**Kick-off memo: joint motor for our sorting arms**

We run our own fleet of small sorting arms and pay for every repair. The bought-in joint motors are too long, and one failed circuit scraps the whole unit. I want our own pancake brushless servo motor, with its drive electronics and position sensing inside. We need 1,500 a year.

**Work**
- Hold 0.56 kg on a 100 mm arm: 0.55 N m continuous, at up to 1,700 rpm on 24 V.
- 4 N m peak, for 0.15 s at a time.
- Turn without end, with no free play. With the power off, people must be able to push the arm by hand.
- At rest, take 280 N on the output face, across the axis or pushed toward the frame.
- Know its absolute angle at power-up, to 0.005° or finer.

**Fit**
- At most 64 mm diameter and 32 mm long, without the mating plug; at most 240 g.
- Our links centre on a 12.7 mm spigot, 8 mm long. They bolt on with four M3 screws on a 25 mm circle or six M2.5 on a 52 mm circle.
- The rear bolts to an aluminium frame plate, at least 150 × 150 × 5 mm, with four M2.5 screws on a 20 mm square.
- Power and CAN at 1 Mbit/s arrive through one plug, pulled by hand.

**Surroundings**
- Indoors, dry, light dust, up to 35 °C.

**Upkeep**
- Our technicians must be able to change the electronics with hand tools, without soldering and without disturbing the bearings.
- The bus address must be set without opening the housing.

**Cost**
- Aim for €150 a motor, built and tested. Processes and suppliers are open.

## Design

Depths z are in mm, rearward from the output face.

## Where 4 N m has to come from

The continuous load is 0.56 kg × 9.81 × 0.1 m = 0.55 N m. The peak is seven times that, and it sets the magnetic size. Torque at a given current loading grows with the square of the air gap's diameter, so I compare layouts on that.

| Layout | Sized at the brief's limits | Result |
|---|---|---|
| Rotor outside, direct drive | Gap diameter 51, core 10 long | Chosen |
| Rotor inside, direct drive | 64 less two 1.5 walls and two 8.8 depths of winding and yoke leaves a 43.4 gap | (43.4/51)² × 4 = 2.9 N m at the same loading |
| Small motor with 5:1 gears | 0.8 N m peak, but 8,500 rpm | Tooth play, drag when pushed by hand, and wear that we pay for |

The outer rotor meets the size limit at 57.96 diameter. At 4 N m the gap carries 4/0.0255 = 157 N. I use 24 teeth and 28 magnets with a 0.25 gap.

## What 24 V allows

Each tooth carries 15 turns of 0.6 wire, and eight coils in series make a phase of 120 turns. I estimate 0.104 N m/A, still to be tested.

- **Rated current:** 0.55/0.104 = 5.3 A.
- **Resistance:** 3.9 m × 0.0175/0.283 mm² = 0.24 ohm a phase.
- **Rated loss:** 1.5 × 5.3² × 0.24 = 10 W.
- **Speed:** at 1,700 rpm (178 rad/s) a phase generates 2/3 × 0.104 × 178 = 12.3 V. Resistance adds 1.3 V. A 24 V supply gives 24/√3 = 13.9 V, so little is left.
- **Peak:** at the driver's 44 A limit I estimate 4.1 N m once the iron saturates. Copper loss is then 1.5 × 44² × 0.24 = 700 W, or 29 A from the supply at standstill.

That 29 A chooses the plug. The socket has two power poles, good for 15 A lasting and 30 A for a minute, and two CAN poles. Friction holds it, so it pulls out by hand. A warm winding draws 29 × 12/10 = 35 A at peak, so the plug has to be tested at that.

## Bearings round a 12.7 mm spigot

The link's spigot reaches z 8, just where a front bearing belongs. Two 12 × 21 × 5 bearings behind the 10 deep recess would have centres at z 12.5 and 17.5. A 280 N side load would then put 280 × 17.5/5 = 980 N on the first, against a static rating of 1,040 N.

I put a 15 × 24 × 5 bearing round the recess instead, and the 12 × 21 × 5 behind it. Their centres are at z 7.75 and 16.9.

- **Front:** 280 × 16.9/9.15 = 517 N, against 1,250 N: static safety 2.4.
- **Rear:** 280 × 7.75/9.15 = 237 N, against 1,040 N.
- **Hub:** the wall round the recess is 1.15. Bending there is 280 × 7.75/161 mm³ = 13 MPa.

A push toward the frame goes through the hub's shoulder and the front bearing to a shoulder in the base. Its 280 N compares with 0.25 × 1,250 = 312 N, the advised limit along the axis for thin bearings. A wave washer spreads the outer rings while their retaining compound sets, which takes out the play.

The cap and hub are one piece. The steel ring is pressed and bonded on the cap: 4 N m is 142 N at its seat, or 0.5 MPa over the 1.65 of plain contact.

## From bearing tube to frame

The four mounting posts stand directly behind the tube's wall. Ribs tie them to the housing up to the board, and only the last 4.2 is free. A 280 N side load gives the worst post 280 × 29/28.3 = 287 N of pull and 70 N of shear. In a 5 post with a 2.5 hole that is 20 + 26 = 46 MPa, low for 6061-T6.

The posts also carry heat. The core is glued along its bore to the aluminium tube, and the rear face lies on the frame. I estimate that the copper loss at rated torque warms the base by 26 K; iron loss comes on top. A thermistor on the winding lets the controller cut the current.

## Electronics that unplug

Soldered winding leads would be cheaper, but they would rule out a board change by our technicians. So the three phase leads and two thermistor leads end on five pins, and the board's sockets plug onto these. The mounting posts guide the board.

A 6 × 2.5 magnet on the rotor's end faces the angle chip across 1.0. Read at 18 bits, it resolves 360/262,144 = 0.0014°. The address switch stands in a window in the rear cover. No wire crosses the joint.

## Making 1,500 a year

The cost aim decides against a cast base: a die would be spread over few pieces, and the bearing seats would still need turning. It also chooses plain DC01 sheet for the core, at the price of more iron loss than silicon steel. The 75,000 sheets a year do pay for a progressive die.

| Piece | Material | Process | What that asks |
|---|---|---|---|
| Base | Aluminium 6061-T6 | Turn, mill, anodise | Both bearing seats and the core's seat in one chucking |
| Rotor cap | Aluminium 6061-T6 | Turn, mill, anodise | Hub in one with the face |
| Rear cover | Aluminium 6061-T6 | Turn, mill, anodise | Round register, pocket from one side |
| Rotor ring | Mild steel S235 | Turn from tube, broach, paint | Grooves open at both ends |
| Centre shaft | Stainless steel 303 | Turn | Relief before the thread |
| Magnet holder | Aluminium 6061-T6 | Turn, mill flats | Pilot and thread in line |
| 50 core sheets | Steel DC01, 0.2 | Stamp, bond | One outline for all |
| 24 coils | Enamelled copper | Wind in place | Slot mouths of 2.4 |
| Pin carrier | PBT-GF30 | Injection mould | All holes along the pull |
| Driver board | FR4 | Four-layer board | Holes that clear the posts |
| Thermal pad | Silicone | Die cut | Flat outline |

Bearings, magnets, wave washer, pins, sockets, electronic parts and screws are bought.

## Together and apart

The wound core is glued onto the base from the front. The rotor, with its front bearing, follows. Wave washer, rear bearing, magnet holder and sensing magnet go in from the rear, then board and cover.

To change a board, pull the plug and take the motor off the frame. Undo two cover screws and four board screws, and lift the board off its pins. The new one needs an angle calibration through the setup socket.

## Against the brief

| Target | Verdict |
|---|---|
| 64 × 32 mm | Met: 57.96 × 29 |
| 240 g | Met: specified at 193 g; the pieces add up to about 212 g |
| 0.55 N m at 1,700 rpm, 24 V | To be tested; a warm winding may need slight field weakening |
| 4 N m for 0.15 s | To be tested; the estimate has 0.1 N m to spare |
| 280 N at rest | Met at the face: static safety 2.4 across the axis, and 1.3 for a push at the outer hole circle (280 × 26/9.15 = 796 N on the rear bearing). With a side load 10 in front it is 1.5 |
| Endless turning, pushed by hand | Turning met: no crossing wires. Pushing has no gears or brake against it, but the magnets' cogging is still to be measured |
| No free play | To be tested after bonding |
| Absolute angle, 0.005° | Met in resolution, 0.0014°, but not in accuracy: even calibrated, such a chip errs by hundredths of a degree. It needs a correction table proven against a reference encoder, or a finer sensor |
| Links, frame, one plug with CAN | Met in fit, with 9 of depth for the 8 spigot; 1 Mbit/s to be tested |
| Dust, 35 °C | To be tested; running gaps and plug opening are unsealed. The base reaches 35 + 26 = 61 °C before iron loss, which must be worked out |
| Electronics changed without soldering | Met, with the motor off the frame and an angle calibration afterwards |
| Address without opening | Met, but the frame covers the window once the motor is bolted on |
| €150 | Not costed; bar stock, DC01, standard bearings and the lack of gears serve it, but quotes must settle it before release |

These weak spots stay open:
- The bearings are bonded, so worn ones mean a new motor half. Our technicians have yet to say if that will do.
- The plug has no latch, and an arm without power drops. The frame needs a clip for the cable.
- The outer rings' bonds take an outward pull. If they gave way, the rotor would move out about 0.35, until the wave washer lies flat. Their strength is to be calculated.
- The face's threads are 3.0 and 3.5 deep and open inside, so the links' drawings must limit the screws to these depths.
- With no brake resistor, hard braking energy goes into the winding. We need its heating at the arm's hardest stops.

design.py (build123d, millimetres) builds the pieces and their assembly, and ends with product, the parts list, where each made piece names the folder of its shop programs. Its other words: bodies: what moves as one, the first standing still; joins: how the copies of a body hold; joints: a tree, each at 0 in the pose drawn; flexible: thin and springy; cables: drawn only; order: each copy with the way it comes from, and how far; show: about six seconds of the product at work; stands: false if it is held, hung or bolted down; mounted: what a wall, door or bench holds; part_of: the larger machine; in_place: wound, tied or threaded where it sits; carries: the load of its use; yearly: how many are made in a year; spec: the ratings, loads, sizes and flows of such a product; drives: what moves each axis; tools: tool points with their payload.

FILE: design.py
"""Pancake brushless servo motor, size 6010: outer rotor, 24 teeth, 28 poles, 15 turns, with encoder and CAN driver.

The turned pieces lie about z, and z is the depth behind the output face. Seen from the rear, the sockets look toward -x.
"""
import math
from functools import cache

from build123d import *


# Envelope
BODY_D = 57.96  # 58 0/-0.05 once coated
HOUSING_D = 48.96  # 49 0/-0.05 once coated
ROTOR_L = 17.5
BODY_L = 21
OVERALL_L = 29
RUNNING_GAP = 0.5
AXIS_HEIGHT = 29
LEAD_IN = 0.3
EDGE_BREAK = 0.2
RIM_CHAMFER = 0.5

# Threads: major diameter and pitch, ISO 261 coarse
M1_6, M2, M2_5, M3 = 1.6, 2, 2.5, 3
PITCH = {M1_6: 0.35, M2: 0.4, M2_5: 0.45, M3: 0.5}

# Output face
INNER_PCD, INNER_HOLES = 25, 4  # M3
OUTER_PCD, OUTER_HOLES = 52, 6  # M2.5
ROTOR_ANGLE = -45
PILOT_D = 12.7  # H7
PILOT_CHAMFER = 0.9
PILOT_DEPTH = 10
BEVEL_L = 1.5

# Stator
TEETH = 24
STATOR_D, YOKE_D, STATOR_BORE = 51, 36.6, 33.4
KEY_FLAT = 14.3  # from the axis to the flat, toward +y, that clocks the stack
TOOTH_W, SLOT_MOUTH, SLOT_CORNER = 2.8, 2.4, 0.3
SHOE_ROOT, SHOE_TIP = 0.8, 0.5  # depth of the pole shoe at the tooth and at the slot's mouth
SHEET_T, SHEETS = 0.2, 50
EPOXY_T = 0.12
STACK_L = SHEETS * SHEET_T
TOOTH_ANGLE = 360 / TEETH

# Winding
TURNS, FIRST_LAYER = 15, 9
WIRE_D, WIRE_PITCH = 0.6, 0.64  # bare, and over the enamel
COIL_START = 18.8  # from the axis to the first wire
COIL_HALF_W = TOOTH_W / 2 + EPOXY_T + WIRE_D / 2 + 0.01
COIL_CORNER = 0.6
FRONT_TURNS, REAR_TURNS = (0.65, 1.3), (0.65, 1.6)  # how far each layer's end turns stand off the stack
TAIL_L = 0.4
FIRST_TOOTH = 60  # where phase A begins
THERMISTOR_D, THERMISTOR_L, THERMISTOR_R = 1.2, 2.4, 22.6

# Rotor
POLES = 28
AIR_GAP = 0.25
MAGNET_W = 5.2
RING_BORE, RING_SEAT_D = 54.4, 56.2
GROOVE_D = 55  # the floors of the magnets' grooves
RING_PRESS = 0.06
GLUE_LINE = 0.03
GROOVE_W = MAGNET_W + 2 * GLUE_LINE
CAP_T, CAP_BOSS_T, CAP_WEB_T = 3, 3.5, 1.5
CAP_BOSS_D, CAP_WEB_D, SPIGOT_BORE = 30.6, 48, 54.6
STACK_FRONT = (CAP_T + ROTOR_L - STACK_L) / 2
STACK_REAR = STACK_FRONT + STACK_L
RING_SEAT_L = 2.4

# Bearings: bore, inner ring's shoulder, outer ring's shoulder, outside
FRONT_BEARING = (15, 17.9, 21.1, 24)  # 6802-ZZ
REAR_BEARING = (12, 14.9, 18.1, 21)  # 6801-ZZ
BEARING_W = 5
FRONT_BEARING_Z, REAR_BEARING_Z = STACK_FRONT, 14.4
REAR_BEARING_END = REAR_BEARING_Z + BEARING_W
JOURNAL_PRESS, SEAT_PLAY = 0.005, 0.02  # k5 on the hub; H7 in the base, with retaining compound
FRONT_JOURNAL_D, REAR_JOURNAL_D = FRONT_BEARING[0] + JOURNAL_PRESS, REAR_BEARING[0] + JOURNAL_PRESS
FRONT_SEAT_D, REAR_SEAT_D = FRONT_BEARING[-1] + SEAT_PLAY, REAR_BEARING[-1] + SEAT_PLAY
HUB_SHOULDER_D, HUB_WAIST_D, TUBE_SHOULDER_D = 17.4, 14.4, 22
HUB_END = REAR_BEARING_END - 0.3  # short of the inner ring's face, which the holder clamps
WAVE_BORE, WAVE_D, WAVE_T, WAVES = 17, 20.6, 0.25, 3
WAVE_FITTED, WAVE_FREE = 0.6, 1.2
WAVE_SEAT_Z, WAVE_SEAT_BORE, WAVE_SEAT_T = REAR_BEARING_Z - WAVE_FITTED, 17.4, 1.3

# Centre shaft
HEAD_D, DISH_D = 6.8, 4.8
HEAD_T, DISH_DEPTH = 1, 0.3
SHAFT_SEAT_D, SHAFT_PRESS = 5, 0.025
SHANK_END, RELIEF_D, RELIEF_W = 14.2, 2.3, 1.2
SHAFT_END = REAR_BEARING_END

# Sensing magnet and its holder
SENSE_D, SENSE_T = 6, 2.5
POCKET_D = 6.05
HOLDER_SEAT_D, HOLDER_SEAT_Z, HOLDER_PLAY = 8, 14.5, 0.04
HOLDER_FLANGE_D, HOLDER_D, HOLDER_FLATS = 14.6, 9.6, 8
HOLDER_FRONT, HOLDER_FLANGE_Z, HOLDER_END = 15.2, 20.8, 22.6

# Base
FLANGE_FRONT = ROTOR_L + RUNNING_GAP
TUBE_D = STATOR_BORE - 2 * GLUE_LINE
TUBE_FLAT = KEY_FLAT - GLUE_LINE
STACK_SEAT_D = 35.4
LIGHTENING_D, LIGHTENING_DEPTH, LIGHTENING_PCD = 3.2, 12.5, 28.7
LIGHTENING_HOLES, LIGHTENING_PITCH = 15, 20
LIP_D, LIP_BORE, LIP_FRONT = 55.4, 53.4, 16.5
WEB_FRONT, FLOOR_Z = 18.5, 19.5
SEAM_Z, COVER_SEAT_Z = 25.8, 26.6
REGISTER_D, REGISTER_PLAY = 47, 0.08
PEG_AT, PEG_D, PEG_H = (-19, 11.1), 2, 1  # the cover goes on one way only
ROOM_D, ROOM_FLAT, ROOM_CORNER, ROOM_STEP = 45.4, 16.9, 1.6, 0.2
PORT_W, PORT_X, PORT_CORNER = 16.5, 18.4, 2
MOUNT_SQUARE, MOUNT_DEPTH = 20, 8  # M2.5
POST_D, POST_PLAY = 5, 0.2
PIN_SLOT_L, PIN_SLOT_W = 21, 4.4
COVER_SCREW_PCD, COVER_BOSS_D, COVER_THREAD_L = 43, 4.6, 4.4
BOARD_SCREW_SQUARE, BOARD_THREAD_L = 28, 3.6

# Rear cover
COVER_T, SEAM_GAP = 1, 0.05
CEILING_Z = OVERALL_L - COVER_T
WINDOW_L, WINDOW_W, WINDOW_CORNER = 7, 6, 0.8
COVER_HOLE_D, COUNTERSINK_D = 2.2, 4.6  # ISO 10642 M2
COVER_SCREW_L, COVER_SCREW_HEAD = 6, 4.48
PEG_HOLE_D, PEG_HOLE_DEPTH = 2.4, 1.3
PAD_L, PAD_W, PAD_CORNER = 13, 4.5, 1
PAD_T = 1.5  # squeezed by a fifth

# Driver board and what stands on it
BOARD_D, BOARD_T, BOARD_Z = 44, 1, 24.8
BOARD_FLATS, BOARD_FLAT_X, TAB_W = 37.6, 16.4, 15
BOARD_HOLE_D, BOARD_SCREW_L, BOARD_PLAY = 1.8, 4, 0.3
BOARD_TOP = BOARD_Z + BOARD_T
BRIDGE_W, BRIDGE_H, BRIDGE_PITCH, BRIDGE_Y = 3.3, 1, 4.6, 12.2
SWITCH_X = 8.4
MOUTH_X = -23  # the sockets stand level with the housing's wall, so that fingers reach their plugs
SETUP_X = MOUTH_X + 0.6
BUS_L, BUS_W, BUS_H = 9.2, 13.6, 5.2
BUS_POWER = [(12.5, 3.9), (12.5, -1.1)]  # plus and minus: tails behind the mouth and beside the middle
BUS_SIGNAL = [(12.2, -4.6), (10.4, -4.6)]  # CAN high and low
BUS_LEGS = [(3, 6.2), (3, -6.2)]
BUS_HOLES = (1.9, 0.9, 1)  # for power, signal and legs
BULK_AT, BULK_H = (15.2, 4.75), 4.3  # the bulk capacitor

# The stator's plug: five pins in a carrier on the stack, and their sockets in the board
PIN_Y, SENSOR_PIN_X = TUBE_FLAT + PIN_SLOT_W / 2, 8.6
CARRIER_L, CARRIER_W, CARRIER_T, CARRIER_Z = 20.4, 3.8, 2.5, 18.6
CARRIER_TOP = CARRIER_Z + CARRIER_T
LEG_X, LEG_Y, LEG_D, LEG_DRAFT = 6.7, 15.8, 2.1, 1.5
SPIGOT_D, SPIGOT_L, SPIGOT_HOLE_D = 1.2, 1, 1.3  # on each leg, and its hole in the stack
PHASE_PIN = (1.5, 2.6, 2, 2.9)  # shank, collar, plug, and the outside of its socket
SENSOR_PIN = (1, 1.8, 1, 1.8)
PIN_TAIL_Z, PIN_TIP_Z, PIN_PRESS, COLLAR_T = 16.6, 26.4, 0.05, 0.5
SOCKET_L, SOCKET_RIM, SOCKET_PLAY = 3.4, 0.3, 0.1


def turned_by(x, y, angle):
    """The point (x, y) turned about the axis."""
    c, s = math.cos(math.radians(angle)), math.sin(math.radians(angle))
    return x * c - y * s, x * s + y * c


def square(side):
    return [(sx * side / 2, sy * side / 2) for sx, sy in ((1, 1), (-1, 1), (-1, -1), (1, -1))]


POSTS = square(MOUNT_SQUARE)
BOARD_SCREWS = square(BOARD_SCREW_SQUARE)
COVER_SCREWS = [(0, COVER_SCREW_PCD / 2), (0, -COVER_SCREW_PCD / 2)]
BRIDGES_X = [BRIDGE_PITCH, 0, -BRIDGE_PITCH]  # phases A, B, C
PHASE_PINS = [(x, PIN_Y) for x in BRIDGES_X]
SENSOR_PINS = [(x, PIN_Y) for x in (SENSOR_PIN_X, -SENSOR_PIN_X)]
LEGS = [(x, LEG_Y) for x in (LEG_X, -LEG_X)]
LIGHTENING = [turned_by(0, -LIGHTENING_PCD / 2, (k - LIGHTENING_HOLES // 2) * LIGHTENING_PITCH) for k in range(LIGHTENING_HOLES)]


def chamfered(corners):
    """A turned contour of (diameter, z); a third number chamfers that corner."""
    points = []
    for k, (d, z, *size) in enumerate(corners):
        if not size:
            points.append((d, z))
            continue
        for other in (corners[k - 1], corners[(k + 1) % len(corners)]):
            share = size[0] / math.hypot((other[0] - d) / 2, other[1] - z)
            points.append((d + (other[0] - d) * share, z + (other[1] - z) * share))
    return points


def half_section(corners):
    """The sketch that a turned piece is revolved from."""
    with BuildSketch(Plane.XZ) as section:
        with BuildLine():
            Polyline([(d / 2, z) for d, z in chamfered(corners)], close=True)
        make_face()
    return section.sketch


# ---------------------------------------------------------------- rotor

def make_rotor_cap():
    """Output face, with the hollow hub that runs in both bearings and the spigot that carries the ring."""
    spigot_d = RING_SEAT_D + RING_PRESS
    journal_end = FRONT_BEARING_Z + BEARING_W
    with BuildPart() as cap:
        revolve(half_section([
            (PILOT_D, 0, PILOT_CHAMFER), (BODY_D - 2 * RIM_CHAMFER, 0), (BODY_D, BEVEL_L), (BODY_D, CAP_T, EDGE_BREAK),
            (spigot_d, CAP_T), (spigot_d, STACK_FRONT, LEAD_IN), (FRONT_JOURNAL_D, STACK_FRONT),
            (FRONT_JOURNAL_D, journal_end), (HUB_WAIST_D, journal_end + 1), (HUB_WAIST_D, REAR_BEARING_Z, EDGE_BREAK),
            (REAR_JOURNAL_D, REAR_BEARING_Z), (REAR_JOURNAL_D, HUB_END, LEAD_IN),
            (HOLDER_SEAT_D, HUB_END, LEAD_IN), (HOLDER_SEAT_D, HOLDER_SEAT_Z), (SHAFT_SEAT_D, HOLDER_SEAT_Z),
            (SHAFT_SEAT_D, PILOT_DEPTH, LEAD_IN), (PILOT_D, PILOT_DEPTH)]), Axis.Z)
        # room for the tube's end and the end turns
        for outside, inside, floor in ((SPIGOT_BORE, HUB_SHOULDER_D, CAP_BOSS_T), (SPIGOT_BORE, CAP_BOSS_D, CAP_T), (CAP_WEB_D, CAP_BOSS_D, CAP_WEB_T)):
            with BuildSketch(Plane.XY.offset(floor)):
                Circle(outside / 2)
                Circle(inside / 2, mode=Mode.SUBTRACT)
            extrude(amount=STACK_FRONT - floor, mode=Mode.SUBTRACT)
        with BuildSketch():
            with PolarLocations(INNER_PCD / 2, INNER_HOLES):
                Circle(M3 / 2)
            with PolarLocations(OUTER_PCD / 2, OUTER_HOLES):
                Circle(M2_5 / 2)
        extrude(amount=CAP_BOSS_T, mode=Mode.SUBTRACT)
    return cap.part


def make_rotor_ring():
    """Back iron, with a groove for each magnet that sets the pole pitch. One end takes the cap's spigot, the other runs round the base's lip."""
    front, rear = CAP_T + RING_SEAT_L, ROTOR_L - RING_SEAT_L
    with BuildPart() as ring:
        revolve(half_section([
            (RING_SEAT_D, CAP_T, LEAD_IN), (BODY_D, CAP_T, EDGE_BREAK), (BODY_D, ROTOR_L, EDGE_BREAK), (RING_SEAT_D, ROTOR_L, LEAD_IN),
            (RING_SEAT_D, rear), (RING_BORE, rear), (RING_BORE, front), (RING_SEAT_D, front)]), Axis.Z)
        with BuildSketch(Plane.XY.offset(front)):
            with PolarLocations(GROOVE_D / 2, POLES):
                Rectangle(2, GROOVE_W)
            Circle(GROOVE_D / 2, mode=Mode.INTERSECT)
        extrude(amount=rear - front, mode=Mode.SUBTRACT)
    return ring.part


def make_rotor_magnet():
    with BuildPart() as magnet:
        with BuildSketch():
            Circle(GROOVE_D / 2 - GLUE_LINE)
            Circle(STATOR_D / 2 + AIR_GAP, mode=Mode.SUBTRACT)
            Rectangle(MAGNET_W, GROOVE_D, align=(Align.CENTER, Align.MIN), mode=Mode.INTERSECT)
        extrude(amount=STACK_L)
    return magnet.part


def make_centre_shaft():
    """Pressed into the hub up to its dished head; its M3 end draws the holder onto the rear bearing."""
    top, shank_d = PILOT_DEPTH - HEAD_T, SHAFT_SEAT_D + SHAFT_PRESS
    with BuildPart() as shaft:
        revolve(half_section([
            (0, top + DISH_DEPTH), (DISH_D - 2 * DISH_DEPTH, top + DISH_DEPTH), (DISH_D, top), (HEAD_D, top, EDGE_BREAK),
            (HEAD_D, PILOT_DEPTH), (shank_d, PILOT_DEPTH), (shank_d, SHANK_END, LEAD_IN), (RELIEF_D, SHANK_END),
            (RELIEF_D, SHANK_END + RELIEF_W), (M3, SHANK_END + RELIEF_W), (M3, SHAFT_END, LEAD_IN), (0, SHAFT_END)]), Axis.Z)
    return shaft.part


def make_magnet_holder():
    """A nut, centred by its pilot in the hub, with the sensing magnet's pocket and two spanner flats.

    Its flange clamps the rear bearing's inner ring against the hub's shoulder. It is tightened to 0.25 N m, with thread locker.
    """
    pilot_d, floor = HOLDER_SEAT_D - HOLDER_PLAY, HOLDER_END - SENSE_T
    with BuildPart() as holder:
        revolve(half_section([
            (M3, HOLDER_FRONT), (pilot_d, HOLDER_FRONT, LEAD_IN), (pilot_d, SHAFT_END), (HOLDER_FLANGE_D, SHAFT_END, EDGE_BREAK),
            (HOLDER_FLANGE_D, HOLDER_FLANGE_Z, EDGE_BREAK), (HOLDER_D, HOLDER_FLANGE_Z),
            (HOLDER_D, HOLDER_END, LEAD_IN), (POCKET_D, HOLDER_END, LEAD_IN), (POCKET_D, floor), (M3, floor)]), Axis.Z)
        with BuildSketch(Plane.XY.offset(HOLDER_END)):
            Circle(HOLDER_D)
            Rectangle(2 * HOLDER_D, HOLDER_FLATS, mode=Mode.SUBTRACT)
        extrude(amount=HOLDER_FLANGE_Z - HOLDER_END, mode=Mode.SUBTRACT)
    return holder.part


def make_wave_washer():
    """Three waves, at their free height about z = 0. Pressed to the fitted height they give 21 N, and 14 to 28 N over the tolerances.

    They push the outer rings apart while the retaining compound sets, which then holds the preload: the rotor has no end float.
    """
    rise, steps = (WAVE_FREE - WAVE_T) / 2, 12
    with BuildPart() as wave:
        for k in range(steps + 1):
            with BuildSketch(Plane.XZ.rotated((0, 0, 360 / WAVES * k / steps))):
                with Locations(((WAVE_D + WAVE_BORE) / 4, rise * math.sin(math.tau * k / steps))):
                    Rectangle((WAVE_D - WAVE_BORE) / 2, WAVE_T)
        loft()
    with BuildPart() as washer:
        with PolarLocations(0, WAVES):
            add(wave.part)
    return washer.part


def make_sensing_magnet():
    with BuildPart() as magnet:
        Cylinder(SENSE_D / 2, SENSE_T, align=(Align.CENTER, Align.CENTER, Align.MIN))
        chamfer(magnet.edges().filter_by(GeomType.CIRCLE), 0.15)
    return magnet.part


def make_bearing_inner_ring(sizes=FRONT_BEARING):
    bore, shoulder, _, _ = sizes
    with BuildPart() as ring:
        revolve(half_section([(bore, 0, LEAD_IN), (shoulder, 0), (shoulder, BEARING_W), (bore, BEARING_W, LEAD_IN)]), Axis.Z)
    return ring.part


def make_bearing_outer_ring(sizes=FRONT_BEARING):
    """One solid with its balls and both shields, which stand back from the faces"""
    _, inner, shoulder, outside = sizes
    shield, lip_d = 0.3, inner + 0.06
    with BuildPart() as ring:
        revolve(half_section([
            (shoulder, 0), (outside, 0, LEAD_IN), (outside, BEARING_W, LEAD_IN), (shoulder, BEARING_W),
            (shoulder, BEARING_W - shield), (lip_d, BEARING_W - shield), (lip_d, shield), (shoulder, shield)]), Axis.Z)
    return ring.part


def make_rear_bearing_inner_ring():
    return make_bearing_inner_ring(REAR_BEARING)


def make_rear_bearing_outer_ring():
    return make_bearing_outer_ring(REAR_BEARING)


# ---------------------------------------------------------------- stator

def slot_corners():
    """The outline of one slot about +x, as (x, y, corner radius); it runs out past the rim."""
    side = [(*turned_by(YOKE_D / 2, TOOTH_W / 2, -TOOTH_ANGLE / 2), SLOT_CORNER),
            (*turned_by(STATOR_D / 2 - SHOE_ROOT, TOOTH_W / 2, -TOOTH_ANGLE / 2), SLOT_CORNER),
            (STATOR_D / 2 - SHOE_TIP, -SLOT_MOUTH / 2, SLOT_CORNER),
            (STATOR_D / 2 + 0.6, -SLOT_MOUTH / 2, SLOT_CORNER)]
    return side + [(x, -y, r) for x, y, r in reversed(side)]


@cache
def slots(lining=0):
    """All 24 slots, narrowed by a lining."""
    with BuildSketch() as slot:
        Polygon([(x, y) for x, y, _ in slot_corners()], align=None)
        fillet(slot.vertices(), SLOT_CORNER)
        if lining:
            offset(amount=-lining)
    with BuildSketch() as pattern:
        with PolarLocations(0, TEETH, TOOTH_ANGLE / 2):
            add(slot.sketch)
    return pattern.sketch


@cache
def core_outline():
    with BuildSketch() as core:
        Circle(STATOR_D / 2)
        Circle(STATOR_BORE / 2, mode=Mode.SUBTRACT)
        with Locations((0, KEY_FLAT)):
            Rectangle(2 * math.sqrt((STATOR_BORE / 2) ** 2 - KEY_FLAT ** 2), YOKE_D / 2 - KEY_FLAT, align=(Align.CENTER, Align.MIN))
        with Locations(LEGS):
            Circle(SPIGOT_HOLE_D / 2, mode=Mode.SUBTRACT)
        add(slots(), mode=Mode.SUBTRACT)
    return core.sketch


def make_lamination():
    """The sheets are stacked on a mandrel, by the flat and two pins in the small holes, and baked to one block in their bonding varnish."""
    with BuildPart() as sheet:
        extrude(core_outline(), SHEET_T)
    return sheet.part


def make_core_insulation():
    """The epoxy skin on both ends of the stack and in its slots; rim, bore and seats stay bare."""
    with BuildPart() as skin:
        with BuildSketch(Plane.XY.offset(-EPOXY_T)):
            Circle(STATOR_D / 2 - EPOXY_T)
            Circle(STATOR_BORE / 2 + EPOXY_T, mode=Mode.SUBTRACT)
            add(slots(EPOXY_T), mode=Mode.SUBTRACT)
            with Locations(LEGS):
                Circle(LEG_D / 2 + GLUE_LINE, mode=Mode.SUBTRACT)
        extrude(amount=STACK_L + 2 * EPOXY_T)
        Cylinder(STACK_SEAT_D / 2 + EPOXY_T, 2 * STACK_L, align=(Align.CENTER, Align.CENTER, Align.MIN), mode=Mode.SUBTRACT)
        extrude(core_outline(), STACK_L, mode=Mode.SUBTRACT)
    return skin.part


def coil_wires():
    """Where each straight of the wire lies beside a tooth along +x: the first layer runs outward, and the second back in its hollows."""
    turn_round, nested = 2 * FIRST_LAYER, WIRE_PITCH * math.sin(math.radians(60))
    steps = [*range(turn_round), *range(turn_round - 1, 0, -1)][:2 * TURNS]
    return [(COIL_START + step * WIRE_PITCH / 2, (COIL_HALF_W + nested * (k >= turn_round)) * (-1) ** k) for k, step in enumerate(steps)]


def coil_corners():
    """The corners of the wire's path round the tooth, from tail to tail."""
    corners = []
    for k, (x, y) in enumerate(coil_wires()):
        layer = k >= 2 * FIRST_LAYER
        climbing = k in (2 * FIRST_LAYER - 1, 2 * FIRST_LAYER)
        rear = TAIL_L if k in (0, 2 * TURNS - 1) else sum(REAR_TURNS) / 2 if climbing else REAR_TURNS[layer]
        corners += [Vector(x, y, STACK_L + rear), Vector(x, y, -FRONT_TURNS[layer])][::(-1) ** k]
    return corners


def make_coil():
    """Fifteen turns in two layers, which fill 45% of the slots. The flyer enters and leaves at the rear, and doesn't cut the wire.

    Each bend is two arcs, which carry the wire a quarter of a pitch along the tooth.
    """
    corners = coil_corners()
    with BuildPart() as coil:
        with BuildLine() as path:
            at = corners[0]
            for before, a, b in zip(corners[::2], corners[1::2], corners[2::2]):
                down, across, shift = (a - before).normalized(), Vector(0, b.Y - a.Y).normalized(), Vector((b.X - a.X) / 2, 0)
                bends = [(a - down * COIL_CORNER, down, a + across * COIL_CORNER + shift, across),
                         (b - across * COIL_CORNER - shift, across, b - down * COIL_CORNER, -down)]
                reach = math.sqrt(2 * COIL_CORNER ** 2 + shift.X ** 2 / 2) - COIL_CORNER
                for start, way_in, end, way_out in bends:
                    middle = (start + end + (way_in - way_out) * reach) / 2
                    Line(at, start)
                    first = TangentArc(start, middle, tangent=way_in)
                    TangentArc(middle, end, tangent=first % 1)
                    at = end
            Line(at, corners[-1])
        with BuildSketch(Plane(corners[0])):
            Circle(WIRE_D / 2)
        sweep(path=path.wire())
    return coil.part


def make_reverse_coil():
    """The same coil, wound the other way round."""
    with BuildPart() as coil:
        add(make_coil())
        mirror(about=Plane.XZ, mode=Mode.REPLACE)
    return coil.part


def make_thermistor():
    with BuildPart() as bead:
        Cylinder(THERMISTOR_D / 2, THERMISTOR_L, rotation=(90, 0, 0))
        fillet(bead.edges().filter_by(GeomType.CIRCLE), 0.3)
    return bead.part


def make_pin_carrier():
    """A bar for the five pins, on two legs whose spigots stand in the stack. The wires are soldered to the pins under the bar."""
    with BuildPart() as carrier:
        with BuildSketch(Plane.XY.offset(CARRIER_Z)):
            with Locations((0, PIN_Y)):
                SlotOverall(CARRIER_L, CARRIER_W)
            for places, (shank, *_) in ((PHASE_PINS, PHASE_PIN), (SENSOR_PINS, SENSOR_PIN)):
                with Locations(places):
                    Circle(shank / 2, mode=Mode.SUBTRACT)
        extrude(amount=CARRIER_T)
        with BuildSketch(Plane.XY.offset(STACK_REAR)):
            with Locations(LEGS):
                Circle(LEG_D / 2)
        extrude(amount=CARRIER_Z - STACK_REAR, taper=-LEG_DRAFT)
        with BuildSketch(Plane.XY.offset(STACK_REAR)):
            with Locations(LEGS):
                Circle(SPIGOT_D / 2)
        extrude(amount=-SPIGOT_L)
        chamfer(carrier.edges().group_by(Axis.Z)[0], EDGE_BREAK)
    return carrier.part


def make_phase_pin(sizes=PHASE_PIN):
    """Its knurled shank is pressed in up to the collar, which takes the push of the socket."""
    shank, collar, plug, _ = sizes
    shank += PIN_PRESS
    with BuildPart() as pin:
        revolve(half_section([
            (0, PIN_TAIL_Z), (shank, PIN_TAIL_Z, EDGE_BREAK), (shank, CARRIER_TOP), (collar, CARRIER_TOP), (collar, CARRIER_TOP + COLLAR_T),
            (plug, CARRIER_TOP + COLLAR_T), (plug, PIN_TIP_Z, plug / 3), (0, PIN_TIP_Z)]), Axis.Z)
    return pin.part


def make_sensor_pin():
    return make_phase_pin(SENSOR_PIN)


def make_phase_socket(sizes=PHASE_PIN):
    """Soldered through the board, with its rim on top at z = 0."""
    _, _, plug, outside = sizes
    rim_d = outside + 2 * SOCKET_RIM
    with BuildPart() as socket:
        revolve(half_section([
            (plug, -SOCKET_L, LEAD_IN), (outside, -SOCKET_L), (outside, 0), (rim_d, 0), (rim_d, SOCKET_RIM), (plug, SOCKET_RIM)]), Axis.Z)
    return socket.part


def make_sensor_socket():
    return make_phase_socket(SENSOR_PIN)


# ---------------------------------------------------------------- housing

def driver_room(ribs=False):
    """The plan of the driver's room in base and cover, open toward the sockets. Under the board the wall steps in, and ribs tie the posts to it."""
    step = ROOM_STEP if ribs else 0
    radius, flat = ROOM_D / 2 - step, ROOM_FLAT - step
    with BuildSketch() as room:
        Circle(radius)
        with Locations((-flat, 0)):
            Rectangle(ROOM_D, ROOM_D, align=(Align.MAX, Align.CENTER), mode=Mode.SUBTRACT)
        with Locations(COVER_SCREWS):
            Circle(COVER_BOSS_D / 2 + step, mode=Mode.SUBTRACT)
        for x, y in POSTS if ribs else []:
            SlotCenterPoint((2 * x, 2 * y), (x, y), POST_D + 2 * step, mode=Mode.SUBTRACT)
        on_wall = room.vertices().filter_by(lambda v: abs(v.Y) > 1 and (math.hypot(v.X, v.Y) > radius - 0.01 or v.X < 0.01 - flat))
        fillet(on_wall, ROOM_CORNER)
        with Locations((-flat, 0)):
            Rectangle(PORT_W, PORT_W - 2 * step, align=(Align.MAX, Align.CENTER))
        fillet(room.vertices().filter_by(lambda v: math.dist((v.X, abs(v.Y)), (-flat, PORT_W / 2 - step)) < 0.01), RIM_CHAMFER)
        fillet(room.vertices().group_by(Axis.X)[0], PORT_CORNER)
    return room.sketch


def pin_slot():
    with BuildSketch() as slot:
        with Locations((0, PIN_Y)):
            SlotOverall(PIN_SLOT_L, PIN_SLOT_W)
    return slot.sketch


def make_base():
    """Bearing tube and stator seat in front; driver housing and mounting posts behind."""
    register_d, mouth_d = REGISTER_D - REGISTER_PLAY, REAR_SEAT_D + 2 * RIM_CHAMFER
    shoulder = FRONT_BEARING_Z + BEARING_W
    with BuildPart() as base:
        revolve(half_section([
            (FRONT_SEAT_D, STACK_FRONT, LEAD_IN), (TUBE_D, STACK_FRONT, LEAD_IN), (TUBE_D, STACK_REAR - RELIEF_W),
            (TUBE_D - 2 * LEAD_IN, STACK_REAR - RELIEF_W), (TUBE_D - 2 * LEAD_IN, STACK_REAR), (STACK_SEAT_D, STACK_REAR),
            (STACK_SEAT_D, WEB_FRONT), (LIP_BORE, WEB_FRONT), (LIP_BORE, LIP_FRONT), (LIP_D, LIP_FRONT, LEAD_IN), (LIP_D, FLANGE_FRONT),
            (BODY_D, FLANGE_FRONT, EDGE_BREAK), (BODY_D, BODY_L, LEAD_IN), (HOUSING_D, BODY_L), (HOUSING_D, SEAM_Z, EDGE_BREAK),
            (register_d, SEAM_Z), (register_d, COVER_SEAT_Z, EDGE_BREAK), (mouth_d, COVER_SEAT_Z),
            (mouth_d, FLOOR_Z), (REAR_SEAT_D, FLOOR_Z - RIM_CHAMFER), (REAR_SEAT_D, WAVE_SEAT_Z), (WAVE_SEAT_BORE, WAVE_SEAT_Z),
            (WAVE_SEAT_BORE, WAVE_SEAT_Z - WAVE_SEAT_T), (TUBE_SHOULDER_D, WAVE_SEAT_Z - WAVE_SEAT_T),
            (TUBE_SHOULDER_D, shoulder), (FRONT_SEAT_D, shoulder)]), Axis.Z)
        # flat that clocks the stator
        with Locations((0, TUBE_FLAT, STACK_REAR)):
            Box(STATOR_BORE, STATOR_BORE, STACK_L, align=(Align.CENTER, Align.MIN, Align.MAX), mode=Mode.SUBTRACT)
        with BuildSketch(Plane.XY.offset(STACK_FRONT)):
            with Locations(LIGHTENING):
                Circle(LIGHTENING_D / 2)
        extrude(amount=LIGHTENING_DEPTH, mode=Mode.SUBTRACT)
        # driver's room, above and below the board
        for floor, ribs in ((BOARD_Z, False), (FLOOR_Z, True)):
            with BuildSketch(Plane.XY.offset(floor)):
                add(driver_room(ribs))
            extrude(amount=OVERALL_L - floor, mode=Mode.SUBTRACT)
        with BuildSketch(Plane.XY.offset(FLOOR_Z)):
            add(pin_slot())
        extrude(amount=STACK_REAR - FLOOR_Z, mode=Mode.SUBTRACT)
        with Locations((*PEG_AT, COVER_SEAT_Z)):
            Cylinder(PEG_D / 2, PEG_H, align=(Align.CENTER, Align.CENTER, Align.MIN))
        # posts: they centre the board, and their tips pass through the cover to the mounting face
        with BuildSketch(Plane.XY.offset(BOARD_Z)):
            with Locations(POSTS):
                Circle(POST_D / 2)
        extrude(amount=OVERALL_L - BOARD_Z)
        chamfer(base.edges().group_by(Axis.Z)[-1], LEAD_IN)
        for places, z, d, depth in ((POSTS, OVERALL_L, M2_5, MOUNT_DEPTH), (COVER_SCREWS, COVER_SEAT_Z, M2, COVER_THREAD_L),
                                    (BOARD_SCREWS, BOARD_Z, M1_6, BOARD_THREAD_L)):
            with Locations([(x, y, z) for x, y in places]):
                Hole(d / 2, depth)
    return base.part


def switch_window():
    with BuildSketch() as window:
        with Locations((SWITCH_X, 0)):
            RectangleRounded(WINDOW_L, WINDOW_W, WINDOW_CORNER)
    return window.sketch


def plug_notch():
    with BuildSketch() as notch:
        with Locations((-PORT_X, 0)):
            RectangleRounded(10, PORT_W, PORT_CORNER, align=(Align.MAX, Align.CENTER))
    return notch.sketch


def make_rear_cover():
    rim = SEAM_Z + SEAM_GAP
    with BuildPart() as cover:
        revolve(half_section([
            (0, COVER_SEAT_Z), (REGISTER_D, COVER_SEAT_Z), (REGISTER_D, rim, EDGE_BREAK), (HOUSING_D, rim, EDGE_BREAK),
            (HOUSING_D, OVERALL_L, RIM_CHAMFER), (0, OVERALL_L)]), Axis.Z)
        with BuildSketch(Plane.XY.offset(SEAM_Z)):
            add(driver_room())
        extrude(amount=CEILING_Z - SEAM_Z, mode=Mode.SUBTRACT)
        with BuildSketch(Plane.XY.offset(CEILING_Z)):
            add(switch_window())
            add(plug_notch())
            with Locations(POSTS):
                Circle((POST_D + POST_PLAY) / 2)
        extrude(amount=COVER_T, mode=Mode.SUBTRACT)
        for opening in (switch_window(), plug_notch()):
            with BuildSketch(Plane.XY.offset(OVERALL_L)):
                add(opening)
                offset(amount=LEAD_IN)
            extrude(amount=-1.5 * LEAD_IN, taper=45, mode=Mode.SUBTRACT)
        with Locations([(x, y, OVERALL_L) for x, y in COVER_SCREWS]):
            CounterSinkHole(COVER_HOLE_D / 2, COUNTERSINK_D / 2, counter_sink_angle=90)
        with BuildSketch(Plane.XY.offset(COVER_SEAT_Z)):
            with Locations(PEG_AT):
                Circle(PEG_HOLE_D / 2)
        extrude(amount=PEG_HOLE_DEPTH, mode=Mode.SUBTRACT)
    return cover.part


def make_thermal_pad():
    with BuildPart() as pad:
        with BuildSketch():
            RectangleRounded(PAD_L, PAD_W, PAD_CORNER)
        extrude(amount=PAD_T)
    return pad.part


def make_cover_screw():
    """ISO 10642 M2 x 6."""
    with BuildPart() as screw:
        revolve(half_section([
            (0, 0), (COVER_SCREW_HEAD, 0), (M2, (M2 - COVER_SCREW_HEAD) / 2), (M2, -COVER_SCREW_L, EDGE_BREAK), (0, -COVER_SCREW_L)]), Axis.Z)
        with BuildSketch():
            RegularPolygon(1.3 / 2, 6, major_radius=False)
        extrude(amount=-0.8, mode=Mode.SUBTRACT)
    return screw.part


def make_board_screw():
    """ISO 7045 M1.6 x 4."""
    head_d, head_h = 3.2, 1.3
    with BuildPart() as screw:
        revolve(half_section([
            (0, head_h), (head_d, head_h), (head_d, 0), (M1_6, 0), (M1_6, -BOARD_SCREW_L, EDGE_BREAK), (0, -BOARD_SCREW_L)]), Axis.Z)
        fillet(screw.edges().filter_by(GeomType.CIRCLE).sort_by(Axis.Z)[-1], 0.6)
        with BuildSketch(Plane.XY.offset(head_h)):
            Rectangle(1.6, 0.4)
            Rectangle(0.4, 1.6)
        extrude(amount=-0.8, mode=Mode.SUBTRACT)
    return screw.part


# ---------------------------------------------------------------- driver

ON_BOARD = (Align.CENTER, Align.CENTER, Align.MIN)
FROM_MOUTH = (Align.MIN, Align.CENTER, Align.MIN)


def board_outline():
    with BuildSketch() as outline:
        Circle(BOARD_D / 2)
        with Locations((-BOARD_FLAT_X, 0)):
            Rectangle(BOARD_D, BOARD_FLATS, align=(Align.MIN, Align.CENTER), mode=Mode.INTERSECT)
        Rectangle(-MOUTH_X, TAB_W, align=(Align.MAX, Align.CENTER))
        fillet(outline.vertices().filter_by(lambda v: abs(abs(v.Y) - TAB_W / 2) < 0.01), 0.8)
        with Locations(POSTS):
            Circle((POST_D + BOARD_PLAY) / 2, mode=Mode.SUBTRACT)
    return outline.sketch


def make_driver_board():
    with BuildPart() as board:
        extrude(board_outline(), BOARD_T)
        holes = [(BOARD_SCREWS, BOARD_HOLE_D), (PHASE_PINS, PHASE_PIN[-1] + SOCKET_PLAY), (SENSOR_PINS, SENSOR_PIN[-1] + SOCKET_PLAY)]
        holes += [([(MOUTH_X + x, y) for x, y in tails], d) for tails, d in zip((BUS_POWER, BUS_SIGNAL, BUS_LEGS), BUS_HOLES)]
        for places, d in holes:
            with Locations(places):
                Hole(d / 2)
    return board.part


def make_bus_socket():
    """Amass XT30(2+2), right angle: two 2 mm power contacts and two for signals in a keyed shroud, held by friction.

    The mouth is at x = 0, and it hangs under the board's face at z = 0.
    """
    wall, depth, key, middle = 0.6, 6, 1.2, -BUS_H / 2
    tail_end = BOARD_T + 0.8
    with BuildPart() as socket:
        Box(BUS_L, BUS_W, BUS_H, align=(Align.MIN, Align.CENTER, Align.MAX))
        with BuildSketch(Plane.YZ) as shroud:
            with Locations((0, middle)):
                Rectangle(BUS_W - 2 * wall, BUS_H - 2 * wall)
            chamfer(shroud.vertices().group_by(Axis.X)[0], key)
        extrude(amount=depth, mode=Mode.SUBTRACT)
        levels = [middle, middle, middle - 0.9, middle + 0.9]
        for (x, y), z, d in zip(BUS_POWER + BUS_SIGNAL, levels, (2, 2, 0.7, 0.7)):
            with Locations((1, y, z)):
                Cylinder(d / 2, x - 1 + d / 2, rotation=(0, 90, 0), align=ON_BOARD)
            with Locations((x, y, z)):
                Cylinder(0.8 * d / 2, tail_end - z, align=ON_BOARD)
        with Locations(BUS_LEGS):
            Cylinder(0.4, tail_end, align=ON_BOARD)
    return socket.part


def make_setup_socket():
    """Molex PanelMate, three ways at 1.25 pitch; the mouth is at x = 0."""
    ways, pitch = 3, 1.25
    with BuildPart() as socket:
        Box(5.9, 6.5, 1.9, align=FROM_MOUTH)
        Box(3, 8.9, 0.4, align=FROM_MOUTH)
        with Locations((0, 0, 0.35)):
            Box(4, 5.3, 1.2, align=FROM_MOUTH, mode=Mode.SUBTRACT)
        with Locations((1.5, 0, 0.7)), GridLocations(0, pitch, 1, ways):
            Box(2.5, 0.25, 0.5, align=FROM_MOUTH)
        with Locations((5.9, 0)), GridLocations(0, pitch, 1, ways):
            Box(1, 0.3, 0.3, align=FROM_MOUTH)
    return socket.part


def make_address_switch():
    """Four slides at 1.27 pitch."""
    ways, pitch, height = 4, 1.27, 2.4
    with BuildPart() as switch:
        Box(6.4, 5.4, height, align=ON_BOARD)
        with Locations((0, 0, height - 0.5)), GridLocations(pitch, 0, ways, 1):
            Box(0.9, 2.6, 0.5, align=ON_BOARD, mode=Mode.SUBTRACT)
            with Locations((0, 0.7)):
                Box(0.7, 1, 0.45, align=ON_BOARD)
        with GridLocations(pitch, 5.4, ways, 2):
            Box(0.45, 0.4, 1, align=ON_BOARD)
    return switch.part


def make_encoder_chip():
    """TSSOP-16."""
    with BuildPart() as chip:
        Box(5, 4.4, 1.2, align=ON_BOARD)
        chamfer(chip.edges().group_by(Axis.Z)[-1], 0.15)
        with GridLocations(0.65, 5.4, 8, 2):
            Box(0.25, 1, 0.3, align=ON_BOARD)
    return chip.part


def make_transistor():
    with BuildPart() as package:
        Box(BRIDGE_W, BRIDGE_W, BRIDGE_H, align=ON_BOARD)
    return package.part


# ---------------------------------------------------------------- assembly

MOTOR = Location((0, 0, AXIS_HEIGHT), (-90, 0, 0))  # the output face looks toward -y
FRONT, REAR = [0, -1, 0], [0, 1, 0]


def hand(tooth):
    """The way round that each tooth is wound, which gives AabBCcaABbcC."""
    return -1 if (tooth + 1) // 2 % 2 else 1


def tooth_angle(tooth):
    return FIRST_TOOTH + tooth * TOOTH_ANGLE


def on_stack(angle):
    return MOTOR * Location((0, 0, STACK_FRONT), (0, 0, angle))


def point(x, y, z):
    return list((MOTOR * Pos(x, y, z)).position)


def wire_point(x, y, z, way, angle=0):
    """A point of a lead with its direction, turned about the axis."""
    heading = Vector(point(*turned_by(*way[:2], angle), way[2])) - MOTOR.position
    return ["stator", point(*turned_by(x, y, angle), z), list(heading.normalized())]


TAIL_Z = STACK_REAR + TAIL_L
WIRE_BEND = 3 * WIRE_D
LINK_Z = TAIL_Z + WIRE_BEND
CROSSOVER_Z = LINK_Z + WIRE_PITCH
THERMISTOR_Z = STACK_REAR + REAR_TURNS[1] + (WIRE_D + THERMISTOR_D) / 2
THERMISTOR_TOOTH = 2  # the one behind the middle of the carrier


def tail(tooth, end):
    """Radius and angle at which the wire enters (0) or leaves (-1) a coil."""
    x, y = coil_wires()[end]
    return math.hypot(x, y), tooth_angle(tooth) + math.degrees(math.atan2(y * hand(tooth), x))


def link(start, end, z):
    """The wire from one tail up to z, along a spiral behind the end turns, and down to another."""
    (r0, a0), (r1, a1) = start, end
    length = math.radians(a1 - a0) * (r0 + r1) / 2
    corner, steps = (z - TAIL_Z) / math.hypot(length, r1 - r0), math.ceil((a1 - a0) / 20)
    shares = [corner + (1 - 2 * corner) * k / steps for k in range(steps + 1)]
    run = [wire_point(r0 + (r1 - r0) * s, 0, z, (r1 - r0, length, 0), a0 + (a1 - a0) * s) for s in shares]
    return [wire_point(r0, 0, TAIL_Z, (0, 0, 1), a0), *run, wire_point(r1, 0, TAIL_Z, (0, 0, -1), a1)]


def phase_lead(phase):
    """From a phase's first coil, round the outside of the carrier's leg, to the tail of its pin."""
    r, angle = tail(2 * phase, 0)
    a, pin = Vector(turned_by(r, 0, angle)), Vector(PHASE_PINS[phase])
    past_leg = [Vector(math.copysign(x, pin.X), PIN_Y + y) for x, y in ((SENSOR_PIN_X, 1.4), (LEG_X, 1.2)) if x + WIRE_BEND < abs(a.X)]
    stops = [a, *past_leg, pin + Vector(0, PHASE_PIN[0] / 2)]
    run = [wire_point(p.X, p.Y, LINK_Z, tuple(after - before)) for before, p, after in zip(stops, stops[1:], [*stops[2:], stops[-1]])]
    return [wire_point(a.X, a.Y, TAIL_Z, (0, 0, 1)), *run]


def thermistor_lead(side):
    """From one end of the bead to the tail of a sensor pin."""
    return [wire_point(side * THERMISTOR_L / 2, THERMISTOR_R, THERMISTOR_Z, (side, 0, 0)),
            wire_point(side * SENSOR_PIN_X, PIN_Y + SENSOR_PIN[0] / 2, THERMISTOR_Z, (0, -1, 0))]


def copies(name, count):
    return [f"{name}-{k + 1}" for k in range(count)]

if __name__ == "__main__":
    lamination, coil, reverse_coil, magnet = make_lamination(), make_coil(), make_reverse_coil(), make_rotor_magnet()
    phase_pin, sensor_pin, phase_socket, sensor_socket = make_phase_pin(), make_sensor_pin(), make_phase_socket(), make_sensor_socket()
    transistor, board_screw, cover_screw = make_transistor(), make_board_screw(), make_cover_screw()
    cover_screw_z = OVERALL_L - (COUNTERSINK_D - COVER_SCREW_HEAD) / 2
    assembly = Compound(children=[
        MOTOR * make_base(),  # Base-1
        MOTOR * Pos(0, 0, FRONT_BEARING_Z) * make_bearing_outer_ring(),  # Bearing outer ring-1
        MOTOR * Pos(0, 0, FRONT_BEARING_Z) * make_bearing_inner_ring(),  # Bearing inner ring-1
        MOTOR * Pos(0, 0, REAR_BEARING_Z) * make_rear_bearing_outer_ring(),  # Rear bearing outer ring-1
        MOTOR * Pos(0, 0, REAR_BEARING_Z) * make_rear_bearing_inner_ring(),  # Rear bearing inner ring-1
        MOTOR * Pos(0, 0, REAR_BEARING_Z - WAVE_FITTED / 2) * make_wave_washer(),  # Wave washer-1
        *[on_stack(0) * Pos(0, 0, k * SHEET_T) * lamination for k in range(SHEETS)],  # Stator lamination
        on_stack(0) * make_core_insulation(),  # Core insulation-1
        *[on_stack(tooth_angle(t)) * coil for t in range(TEETH) if hand(t) > 0],  # Coil
        *[on_stack(tooth_angle(t)) * reverse_coil for t in range(TEETH) if hand(t) < 0],  # Reverse coil
        MOTOR * Rot(0, 0, tooth_angle(THERMISTOR_TOOTH)) * Pos(THERMISTOR_R, 0, THERMISTOR_Z) * make_thermistor(),  # Thermistor-1
        MOTOR * make_pin_carrier(),  # Pin carrier-1
        *[MOTOR * Pos(x, y) * phase_pin for x, y in PHASE_PINS],  # Phase pin
        *[MOTOR * Pos(x, y) * sensor_pin for x, y in SENSOR_PINS],  # Sensor pin
        MOTOR * Rot(0, 0, ROTOR_ANGLE) * make_rotor_cap(),  # Rotor cap-1
        MOTOR * Rot(0, 0, ROTOR_ANGLE) * make_rotor_ring(),  # Rotor ring-1
        *[on_stack(ROTOR_ANGLE + 360 * k / POLES) * magnet for k in range(0, POLES, 2)],  # North magnet
        *[on_stack(ROTOR_ANGLE + 360 * k / POLES) * magnet for k in range(1, POLES, 2)],  # South magnet
        MOTOR * make_centre_shaft(),  # Centre shaft-1
        MOTOR * make_magnet_holder(),  # Magnet holder-1
        MOTOR * Pos(0, 0, HOLDER_END - SENSE_T) * make_sensing_magnet(),  # Sensing magnet-1
        MOTOR * Pos(0, 0, BOARD_Z) * make_driver_board(),  # Driver board-1
        MOTOR * Location((0, 0, BOARD_Z), (180, 0, 0)) * make_encoder_chip(),  # Encoder chip-1
        MOTOR * Pos(MOUTH_X, 0, BOARD_Z) * make_bus_socket(),  # Bus socket-1
        MOTOR * Pos(SETUP_X, 0, BOARD_TOP) * make_setup_socket(),  # Setup socket-1
        MOTOR * Pos(SWITCH_X, 0, BOARD_TOP) * make_address_switch(),  # Address switch-1
        *[MOTOR * Pos(x, BRIDGE_Y, z) * transistor for z in (BOARD_TOP, BOARD_Z - BRIDGE_H) for x in BRIDGES_X],  # Transistor
        *[MOTOR * Pos(x, y, BOARD_TOP) * phase_socket for x, y in PHASE_PINS],  # Phase socket
        *[MOTOR * Pos(x, y, BOARD_TOP) * sensor_socket for x, y in SENSOR_PINS],  # Sensor socket
        *[MOTOR * Pos(x, y, BOARD_TOP) * board_screw for x, y in BOARD_SCREWS],  # Board screw
        MOTOR * Pos(0, BRIDGE_Y, BOARD_TOP + BRIDGE_H) * make_thermal_pad(),  # Thermal pad-1
        MOTOR * make_rear_cover(),  # Rear cover-1
        *[MOTOR * Pos(x, y, cover_screw_z) * cover_screw for x, y in COVER_SCREWS],  # Cover screw
    ])

LAMINATIONS = copies("Stator lamination", SHEETS)
COILS = [f"{'Coil' if hand(t) > 0 else 'Reverse coil'}-{sum(hand(k) == hand(t) for k in range(t + 1))}" for t in range(TEETH)]  # by tooth
MAGNETS = copies("North magnet", POLES // 2) + copies("South magnet", POLES // 2)
TRANSISTORS = copies("Transistor", 6)  # low side on top, then high side underneath
PINS, SOCKETS = (copies(f"Phase {kind}", 3) + copies(f"Sensor {kind}", 2) for kind in ("pin", "socket"))
FRONT_BEARING_NAME = "ball bearing 6802-ZZ 15 x 24 x 5, C 2.07 kN, C0 1.25 kN"
REAR_BEARING_NAME = "ball bearing 6801-ZZ 12 x 21 x 5, C 1.92 kN, C0 1.04 kN"
MAGNET_NAME = "NdFeB N48SH arc magnet 10 x 5.2 x 1.7, {} inward, nickel and epoxy coat"
BLACK = "#202022 anodised aluminium"


def threads(d, places, start, end, male=False):
    return [{"male": male, "d": d, "pitch": PITCH[d], "from": [x, y, start], "to": [x, y, end]} for x, y in places]


product = {
    "name": "Pancake brushless servo motor 6010",
    "yearly": 1500,
    "pieces": {
        "Rotor cap": {"folder": "rotor_cap", "material": "aluminium 6061-T6", "finish": BLACK},
        "Rotor ring": {"folder": "rotor_ring", "material": "mild steel S235", "finish": "#202022 paint"},
        "Centre shaft": {"folder": "centre_shaft", "material": "stainless steel 303", "finish": "stainless steel",
                         "threads": threads(M3, [(0, 0)], SHAFT_END, SHANK_END + RELIEF_W, male=True)},
        "Magnet holder": {"folder": "magnet_holder", "material": "aluminium 6061-T6", "finish": "aluminium",
                          "threads": threads(M3, [(0, 0)], HOLDER_FRONT, HOLDER_END - SENSE_T)},
        "Base": {"folder": "base", "material": "aluminium 6061-T6", "finish": BLACK},
        "Rear cover": {"folder": "rear_cover", "material": "aluminium 6061-T6", "finish": BLACK},
        "Stator lamination": {"folder": "lamination", "material": "steel DC01", "finish": "steel"},
        # Each phase is one unbroken enamelled wire (class 180), which a flyer winds on its eight teeth in place, through the slots' mouths.
        "Coil": {"folder": "coil", "material": "copper", "finish": "copper", "flexible": True},
        "Reverse coil": {"folder": "reverse_coil", "material": "copper", "finish": "copper", "flexible": True},
        "Pin carrier": {"folder": "pin_carrier", "material": "PBT-GF30", "finish": "black plastic"},
        "Driver board": {"folder": "driver_board", "material": "FR4", "finish": "black plastic"},
        "Thermal pad": {"folder": "thermal_pad", "material": "silicone", "finish": "#7fa6c9 rubber"},
        "Core insulation": {"bought": "epoxy resin insulating powder, fused 0.12 thick", "material": "resin", "finish": "#18241b plastic", "grams": 1},
        "North magnet": {"bought": MAGNET_NAME.format("north"), "material": "neodymium", "finish": "#34363a paint", "grams": 0.67},
        "South magnet": {"bought": MAGNET_NAME.format("south"), "material": "neodymium", "finish": "#34363a paint", "grams": 0.67},
        "Sensing magnet": {"bought": "MAGNET 6x2.5"},  # magnetised across its diameter
        "Bearing outer ring": {"bought": FRONT_BEARING_NAME, "material": "bearing steel 100Cr6", "finish": "steel", "grams": 4.6},
        "Bearing inner ring": {"bought": FRONT_BEARING_NAME, "material": "bearing steel 100Cr6", "finish": "steel", "grams": 2.4},
        "Rear bearing outer ring": {"bought": REAR_BEARING_NAME, "material": "bearing steel 100Cr6", "finish": "steel", "grams": 4},
        "Rear bearing inner ring": {"bought": REAR_BEARING_NAME, "material": "bearing steel 100Cr6", "finish": "steel", "grams": 2},
        "Wave washer": {"bought": "wave spring washer 17 x 20.6 x 0.25, three waves", "material": "spring steel", "finish": "blackened steel", "grams": 0.2, "flexible": True},
        "Thermistor": {"bought": "NTC bead thermistor 10k B3950, insulated leads", "material": "glass", "finish": "black plastic", "grams": 0.01},
        "Phase pin": {"bought": "2 mm contact pin with knurled shank and solder tail, gold plated", "material": "brass", "finish": "gold", "grams": 0.21},
        "Sensor pin": {"bought": "1 mm contact pin with knurled shank and solder tail, gold plated", "material": "brass", "finish": "gold", "grams": 0.07},
        "Phase socket": {"bought": "board socket for 2 mm pins, beryllium-copper clip, 20 A, 60 A for a second", "material": "brass", "finish": "gold", "grams": 0.11},
        "Sensor socket": {"bought": "board socket for 1 mm pins, beryllium-copper clip, 8 A", "material": "brass", "finish": "gold", "grams": 0.05},
        "Encoder chip": {"bought": "magnetic angle chip MT6835, read at 18 bits, 3.3 V, TSSOP-16", "material": "epoxy", "finish": "black plastic", "grams": 0.06},
        "Transistor": {"bought": "N-channel MOSFET ISZ034N06LM5, 60 V 112 A, 3.4 milliohm", "material": "epoxy", "finish": "dark grey plastic", "grams": 0.04},
        "Bus socket": {"bought": "socket Amass XT30(2+2)PW-M, two power poles of 15 A, 30 A for a minute, and two signal poles", "material": "PA6", "finish": "black plastic", "grams": 1.5},
        "Setup socket": {"bought": "socket Molex 53780-0370, 3 ways", "material": "PA6", "finish": "#e9e2cf plastic", "grams": 0.12},
        "Address switch": {"bought": "DIP switch Copal CHS-04A, 4 ways", "material": "PA6", "finish": "#55524c plastic", "grams": 0.15},
        "Board screw": {"bought": "ISO7045 M1.6x4"},  # with thread locker
        "Cover screw": {"bought": "ISO10642 M2x6"},  # with thread locker
    },
    "bodies": {
        "stator": ["Base-1"],
        "rotor": ["Rotor cap-1", "Rotor ring-1", *MAGNETS, "Centre shaft-1", "Bearing inner ring-1", "Rear bearing inner ring-1",
                  "Magnet holder-1", "Sensing magnet-1"],
    },
    "joins": [
        *[[ring, "Base-1", "glue"] for ring in ("Bearing outer ring-1", "Rear bearing outer ring-1")],  # retaining compound, set under the preload
        *[[ring, "Rotor cap-1", "press"] for ring in ("Bearing inner ring-1", "Rear bearing inner ring-1")],
        *[[a, b, "glue"] for a, b in zip(LAMINATIONS, LAMINATIONS[1:])],  # bonding varnish
        [LAMINATIONS[-1], "Base-1", "glue"],  # the stack is glued and keyed along its whole bore
        ["Core insulation-1", LAMINATIONS[0], "glue"], ["Core insulation-1", LAMINATIONS[-1], "glue"],  # fused to every sheet
        *[[name, "Core insulation-1", "glue"] for name in COILS],  # impregnating varnish
        ["Thermistor-1", COILS[THERMISTOR_TOOTH], "glue"],
        ["Pin carrier-1", LAMINATIONS[-1], "glue"],
        *[[name, "Pin carrier-1", "press"] for name in PINS],
        ["Rotor ring-1", "Rotor cap-1", "press"],  # and bonded: friction holds 7 N m, the retaining compound 24 more
        ["Centre shaft-1", "Rotor cap-1", "press"],
        *[[name, "Rotor ring-1", "glue"] for name in MAGNETS],
        ["Sensing magnet-1", "Magnet holder-1", "glue"],
        *[[name, "Driver board-1", "solder"] for name in ("Encoder chip-1", "Bus socket-1", "Setup socket-1", "Address switch-1", *TRANSISTORS, *SOCKETS)],
        ["Thermal pad-1", "Rear cover-1", "glue"],  # it clings by its own tack until the cover squeezes it
    ],
    "joints": [{"name": "output", "type": "hinge", "on": "stator", "moves": "rotor", "at": point(0, 0, PILOT_DEPTH), "axis": FRONT}],
    # 120 turns a phase and 14 pole pairs give 0.104 N m/A, with 1.5 T in the teeth; 0.47 ohm and 0.23 mH between lines.
    # With the iron's saturation: 0.55 N m at 5.3 A, 2.1 at 20 A, 3.0 at 30 A, 4.1 at the driver's limit of 44 A (led by 8 degrees).
    # 1700 rpm at rated torque takes 13.7 of the 13.9 V that 24 V gives a phase; the unloaded 2200 rpm take a weakened field.
    # Rated torque loses 10 W cold and 12 W warm. It lasts with the rear face on a metal frame (150 x 150 x 5 aluminium, 2.2 K/W
    # with the motor's own skin: the base rises 26 K); with no frame the thermistor lowers the current from 100 C.
    # The peak is for 0.2 s, which warms the winding by 25 K; the controller counts I2t, and then falls back to the rated current.
    "drives": [{"joint": "output", "by": [LAMINATIONS[SHEETS // 2], "North magnet-1"], "rated": 0.55, "peak": 4, "speed": 1700 * 6, "brake": False}],
    "tools": [{"on": "Rotor cap-1", "at": point(0, 0, 0), "payload_kg": 0.56}],
    "carries": [{"on": ["Rotor cap-1"], "newtons": 280}],
    # Rails
    #   VBUS  7.4 to 32 V, 24 V and 5.3 A rated, 29 A at peak torque, from the host's fused supply: bus socket 1 (plus) and 2 (minus), 30 A
    #         Braking: above 34 V U1's comparator turns all three low sides on, so that the winding takes the energy (38 A at most)
    #         and the rail rises no further. D1 clamps surges under 54 V; transistors and gate driver bear 60 V, the converter surges of 65 V.
    #   +5V   0.6 A from step-down converter U3, for regulator U4
    #   +3V3  0.6 A from U4, for controller U1, CAN transceiver U5, encoder U6, the current amplifiers' reference and the thermistor
    # Loads and inputs
    #   Winding     44 A at most, from Q1 to Q6 (112 A; 6 W each at worst, 50 K in 0.2 s) through the phase sockets J3 to J5 and their pins;
    #               gate driver U2 shuts off at 0.26 V across a transistor, about 75 A
    #   Thermistor  divider on U1's converter; two leads to the sensor pins, sockets at R20
    #   Encoder     on the board, SPI to U1; no cable
    #   Host        CAN on bus socket 3, 4, clamped at the socket by TVS array D4 (stands off 36 V); serial port on the setup socket
    #   There is no brake, fan or stop button: the host's stop circuit cuts VBUS. No wire crosses the joint.
    "cables": [
        *[{"d": WIRE_D, "finish": "copper", "through": phase_lead(phase)} for phase in range(3)],
        *[{"d": 0.3, "finish": "red plastic", "through": thermistor_lead(side)} for side in (1, -1)],
        # the winding's own wire on its way from coil to coil; it is soldered only at the three pins and at the star point
        *[{"d": WIRE_D, "finish": "copper", "through": link(tail(t, -1), tail(t + 1, 0), LINK_Z)} for t in range(0, TEETH, 2)],
        *[{"d": WIRE_D, "finish": "copper", "through": link(tail(t, -1), tail(t + 5, 0), CROSSOVER_Z)} for t in range(1, TEETH - 5, 2)],
        *[{"d": WIRE_D, "finish": "copper", "through": link(tail(t, -1), tail(t + 2, -1), CROSSOVER_Z)} for t in (TEETH - 5, TEETH - 3)],  # star point
    ],
    "order": [
        {"put": ["Base-1"]},
        {"group": "plug", "steps": [{"put": ["Pin carrier-1"]}, {"put": PINS, "from": REAR, "travel": 10}]},
        {"group": "wound stator", "steps": [
            {"put": LAMINATIONS[:1]},
            *[{"put": [sheet], "from": REAR, "travel": 5} for sheet in LAMINATIONS[1:]],
            {"put": ["Core insulation-1"], "in_place": "poured"},  # powder, fused in an oven
            *[{"put": [COILS[t]], "in_place": "wound"} for phase in range(3) for t in range(TEETH) if t // 2 % 3 == phase],
            {"put": ["Thermistor-1"], "from": REAR, "travel": 12},
            {"put": ["@plug"], "from": REAR, "travel": 12}]},  # the five wire ends are soldered here, in the open
        {"put": ["@wound stator"], "from": FRONT, "travel": 25},
        {"group": "bell", "steps": [
            {"put": ["Rotor cap-1"]},
            {"put": ["Centre shaft-1"], "from": FRONT, "travel": 25},
            {"put": ["Bearing outer ring-1", "Bearing inner ring-1"], "from": REAR, "travel": 20},  # pressed by its inner ring
            {"put": ["Rotor ring-1"], "from": REAR, "travel": 25},
            {"put": MAGNETS[:POLES // 2], "from": REAR, "travel": 20},
            {"put": MAGNETS[POLES // 2:], "from": REAR, "travel": 20}]},
        {"put": ["@bell"], "from": FRONT, "travel": 30},
        {"put": ["Wave washer-1"], "from": REAR, "travel": 20},
        {"put": ["Rear bearing outer ring-1", "Rear bearing inner ring-1"], "from": REAR, "travel": 20},  # by its inner ring, the output face on the anvil
        {"put": ["Magnet holder-1"], "from": REAR, "travel": 20},
        {"put": ["Sensing magnet-1"], "from": REAR, "travel": 20},
        {"group": "driver", "steps": [
            {"put": ["Driver board-1"]},
            {"put": ["Encoder chip-1", "Bus socket-1", *TRANSISTORS[3:]], "from": FRONT, "travel": 10},
            {"put": ["Setup socket-1", "Address switch-1", *TRANSISTORS[:3], *SOCKETS], "from": REAR, "travel": 10}]},
        {"put": ["@driver"], "from": REAR, "travel": 20},  # the posts guide its sockets onto the pins
        {"put": copies("Board screw", 4), "from": REAR, "travel": 15},
        {"group": "lid", "steps": [{"put": ["Rear cover-1"]}, {"put": ["Thermal pad-1"], "from": FRONT, "travel": 10}]},
        {"put": ["@lid"], "from": REAR, "travel": 15},
        {"put": copies("Cover screw", 2), "from": REAR, "travel": 15},
    ],
    "show": [{"move": {"output": 90}, "seconds": 0.8}, {"move": {"output": 200}, "seconds": 0.8}, {"move": {"output": -45}, "seconds": 1.2},
             {"move": {"output": 0}, "seconds": 0.6}, {"move": {"output": 720}, "seconds": 3, "steady": True}],
    "stands": False,
    "mounted": ["Base-1"],
    "part_of": "robot joint",
    "spec": {"size": [58, 29, 58], "grams": 193, "volts": 24, "watts": 127,
             "mates": [["Rotor cap-1", "PCD 25"], ["Rotor cap-1", "PCD 52"], ["Base-1", "holes 20"]],
             "loads": [{"joint": "output", "newton_metres": 4}, {"on": "Rotor cap-1", "newtons": 280, "way": REAR, "at": point(0, 0, 0)}]},
}
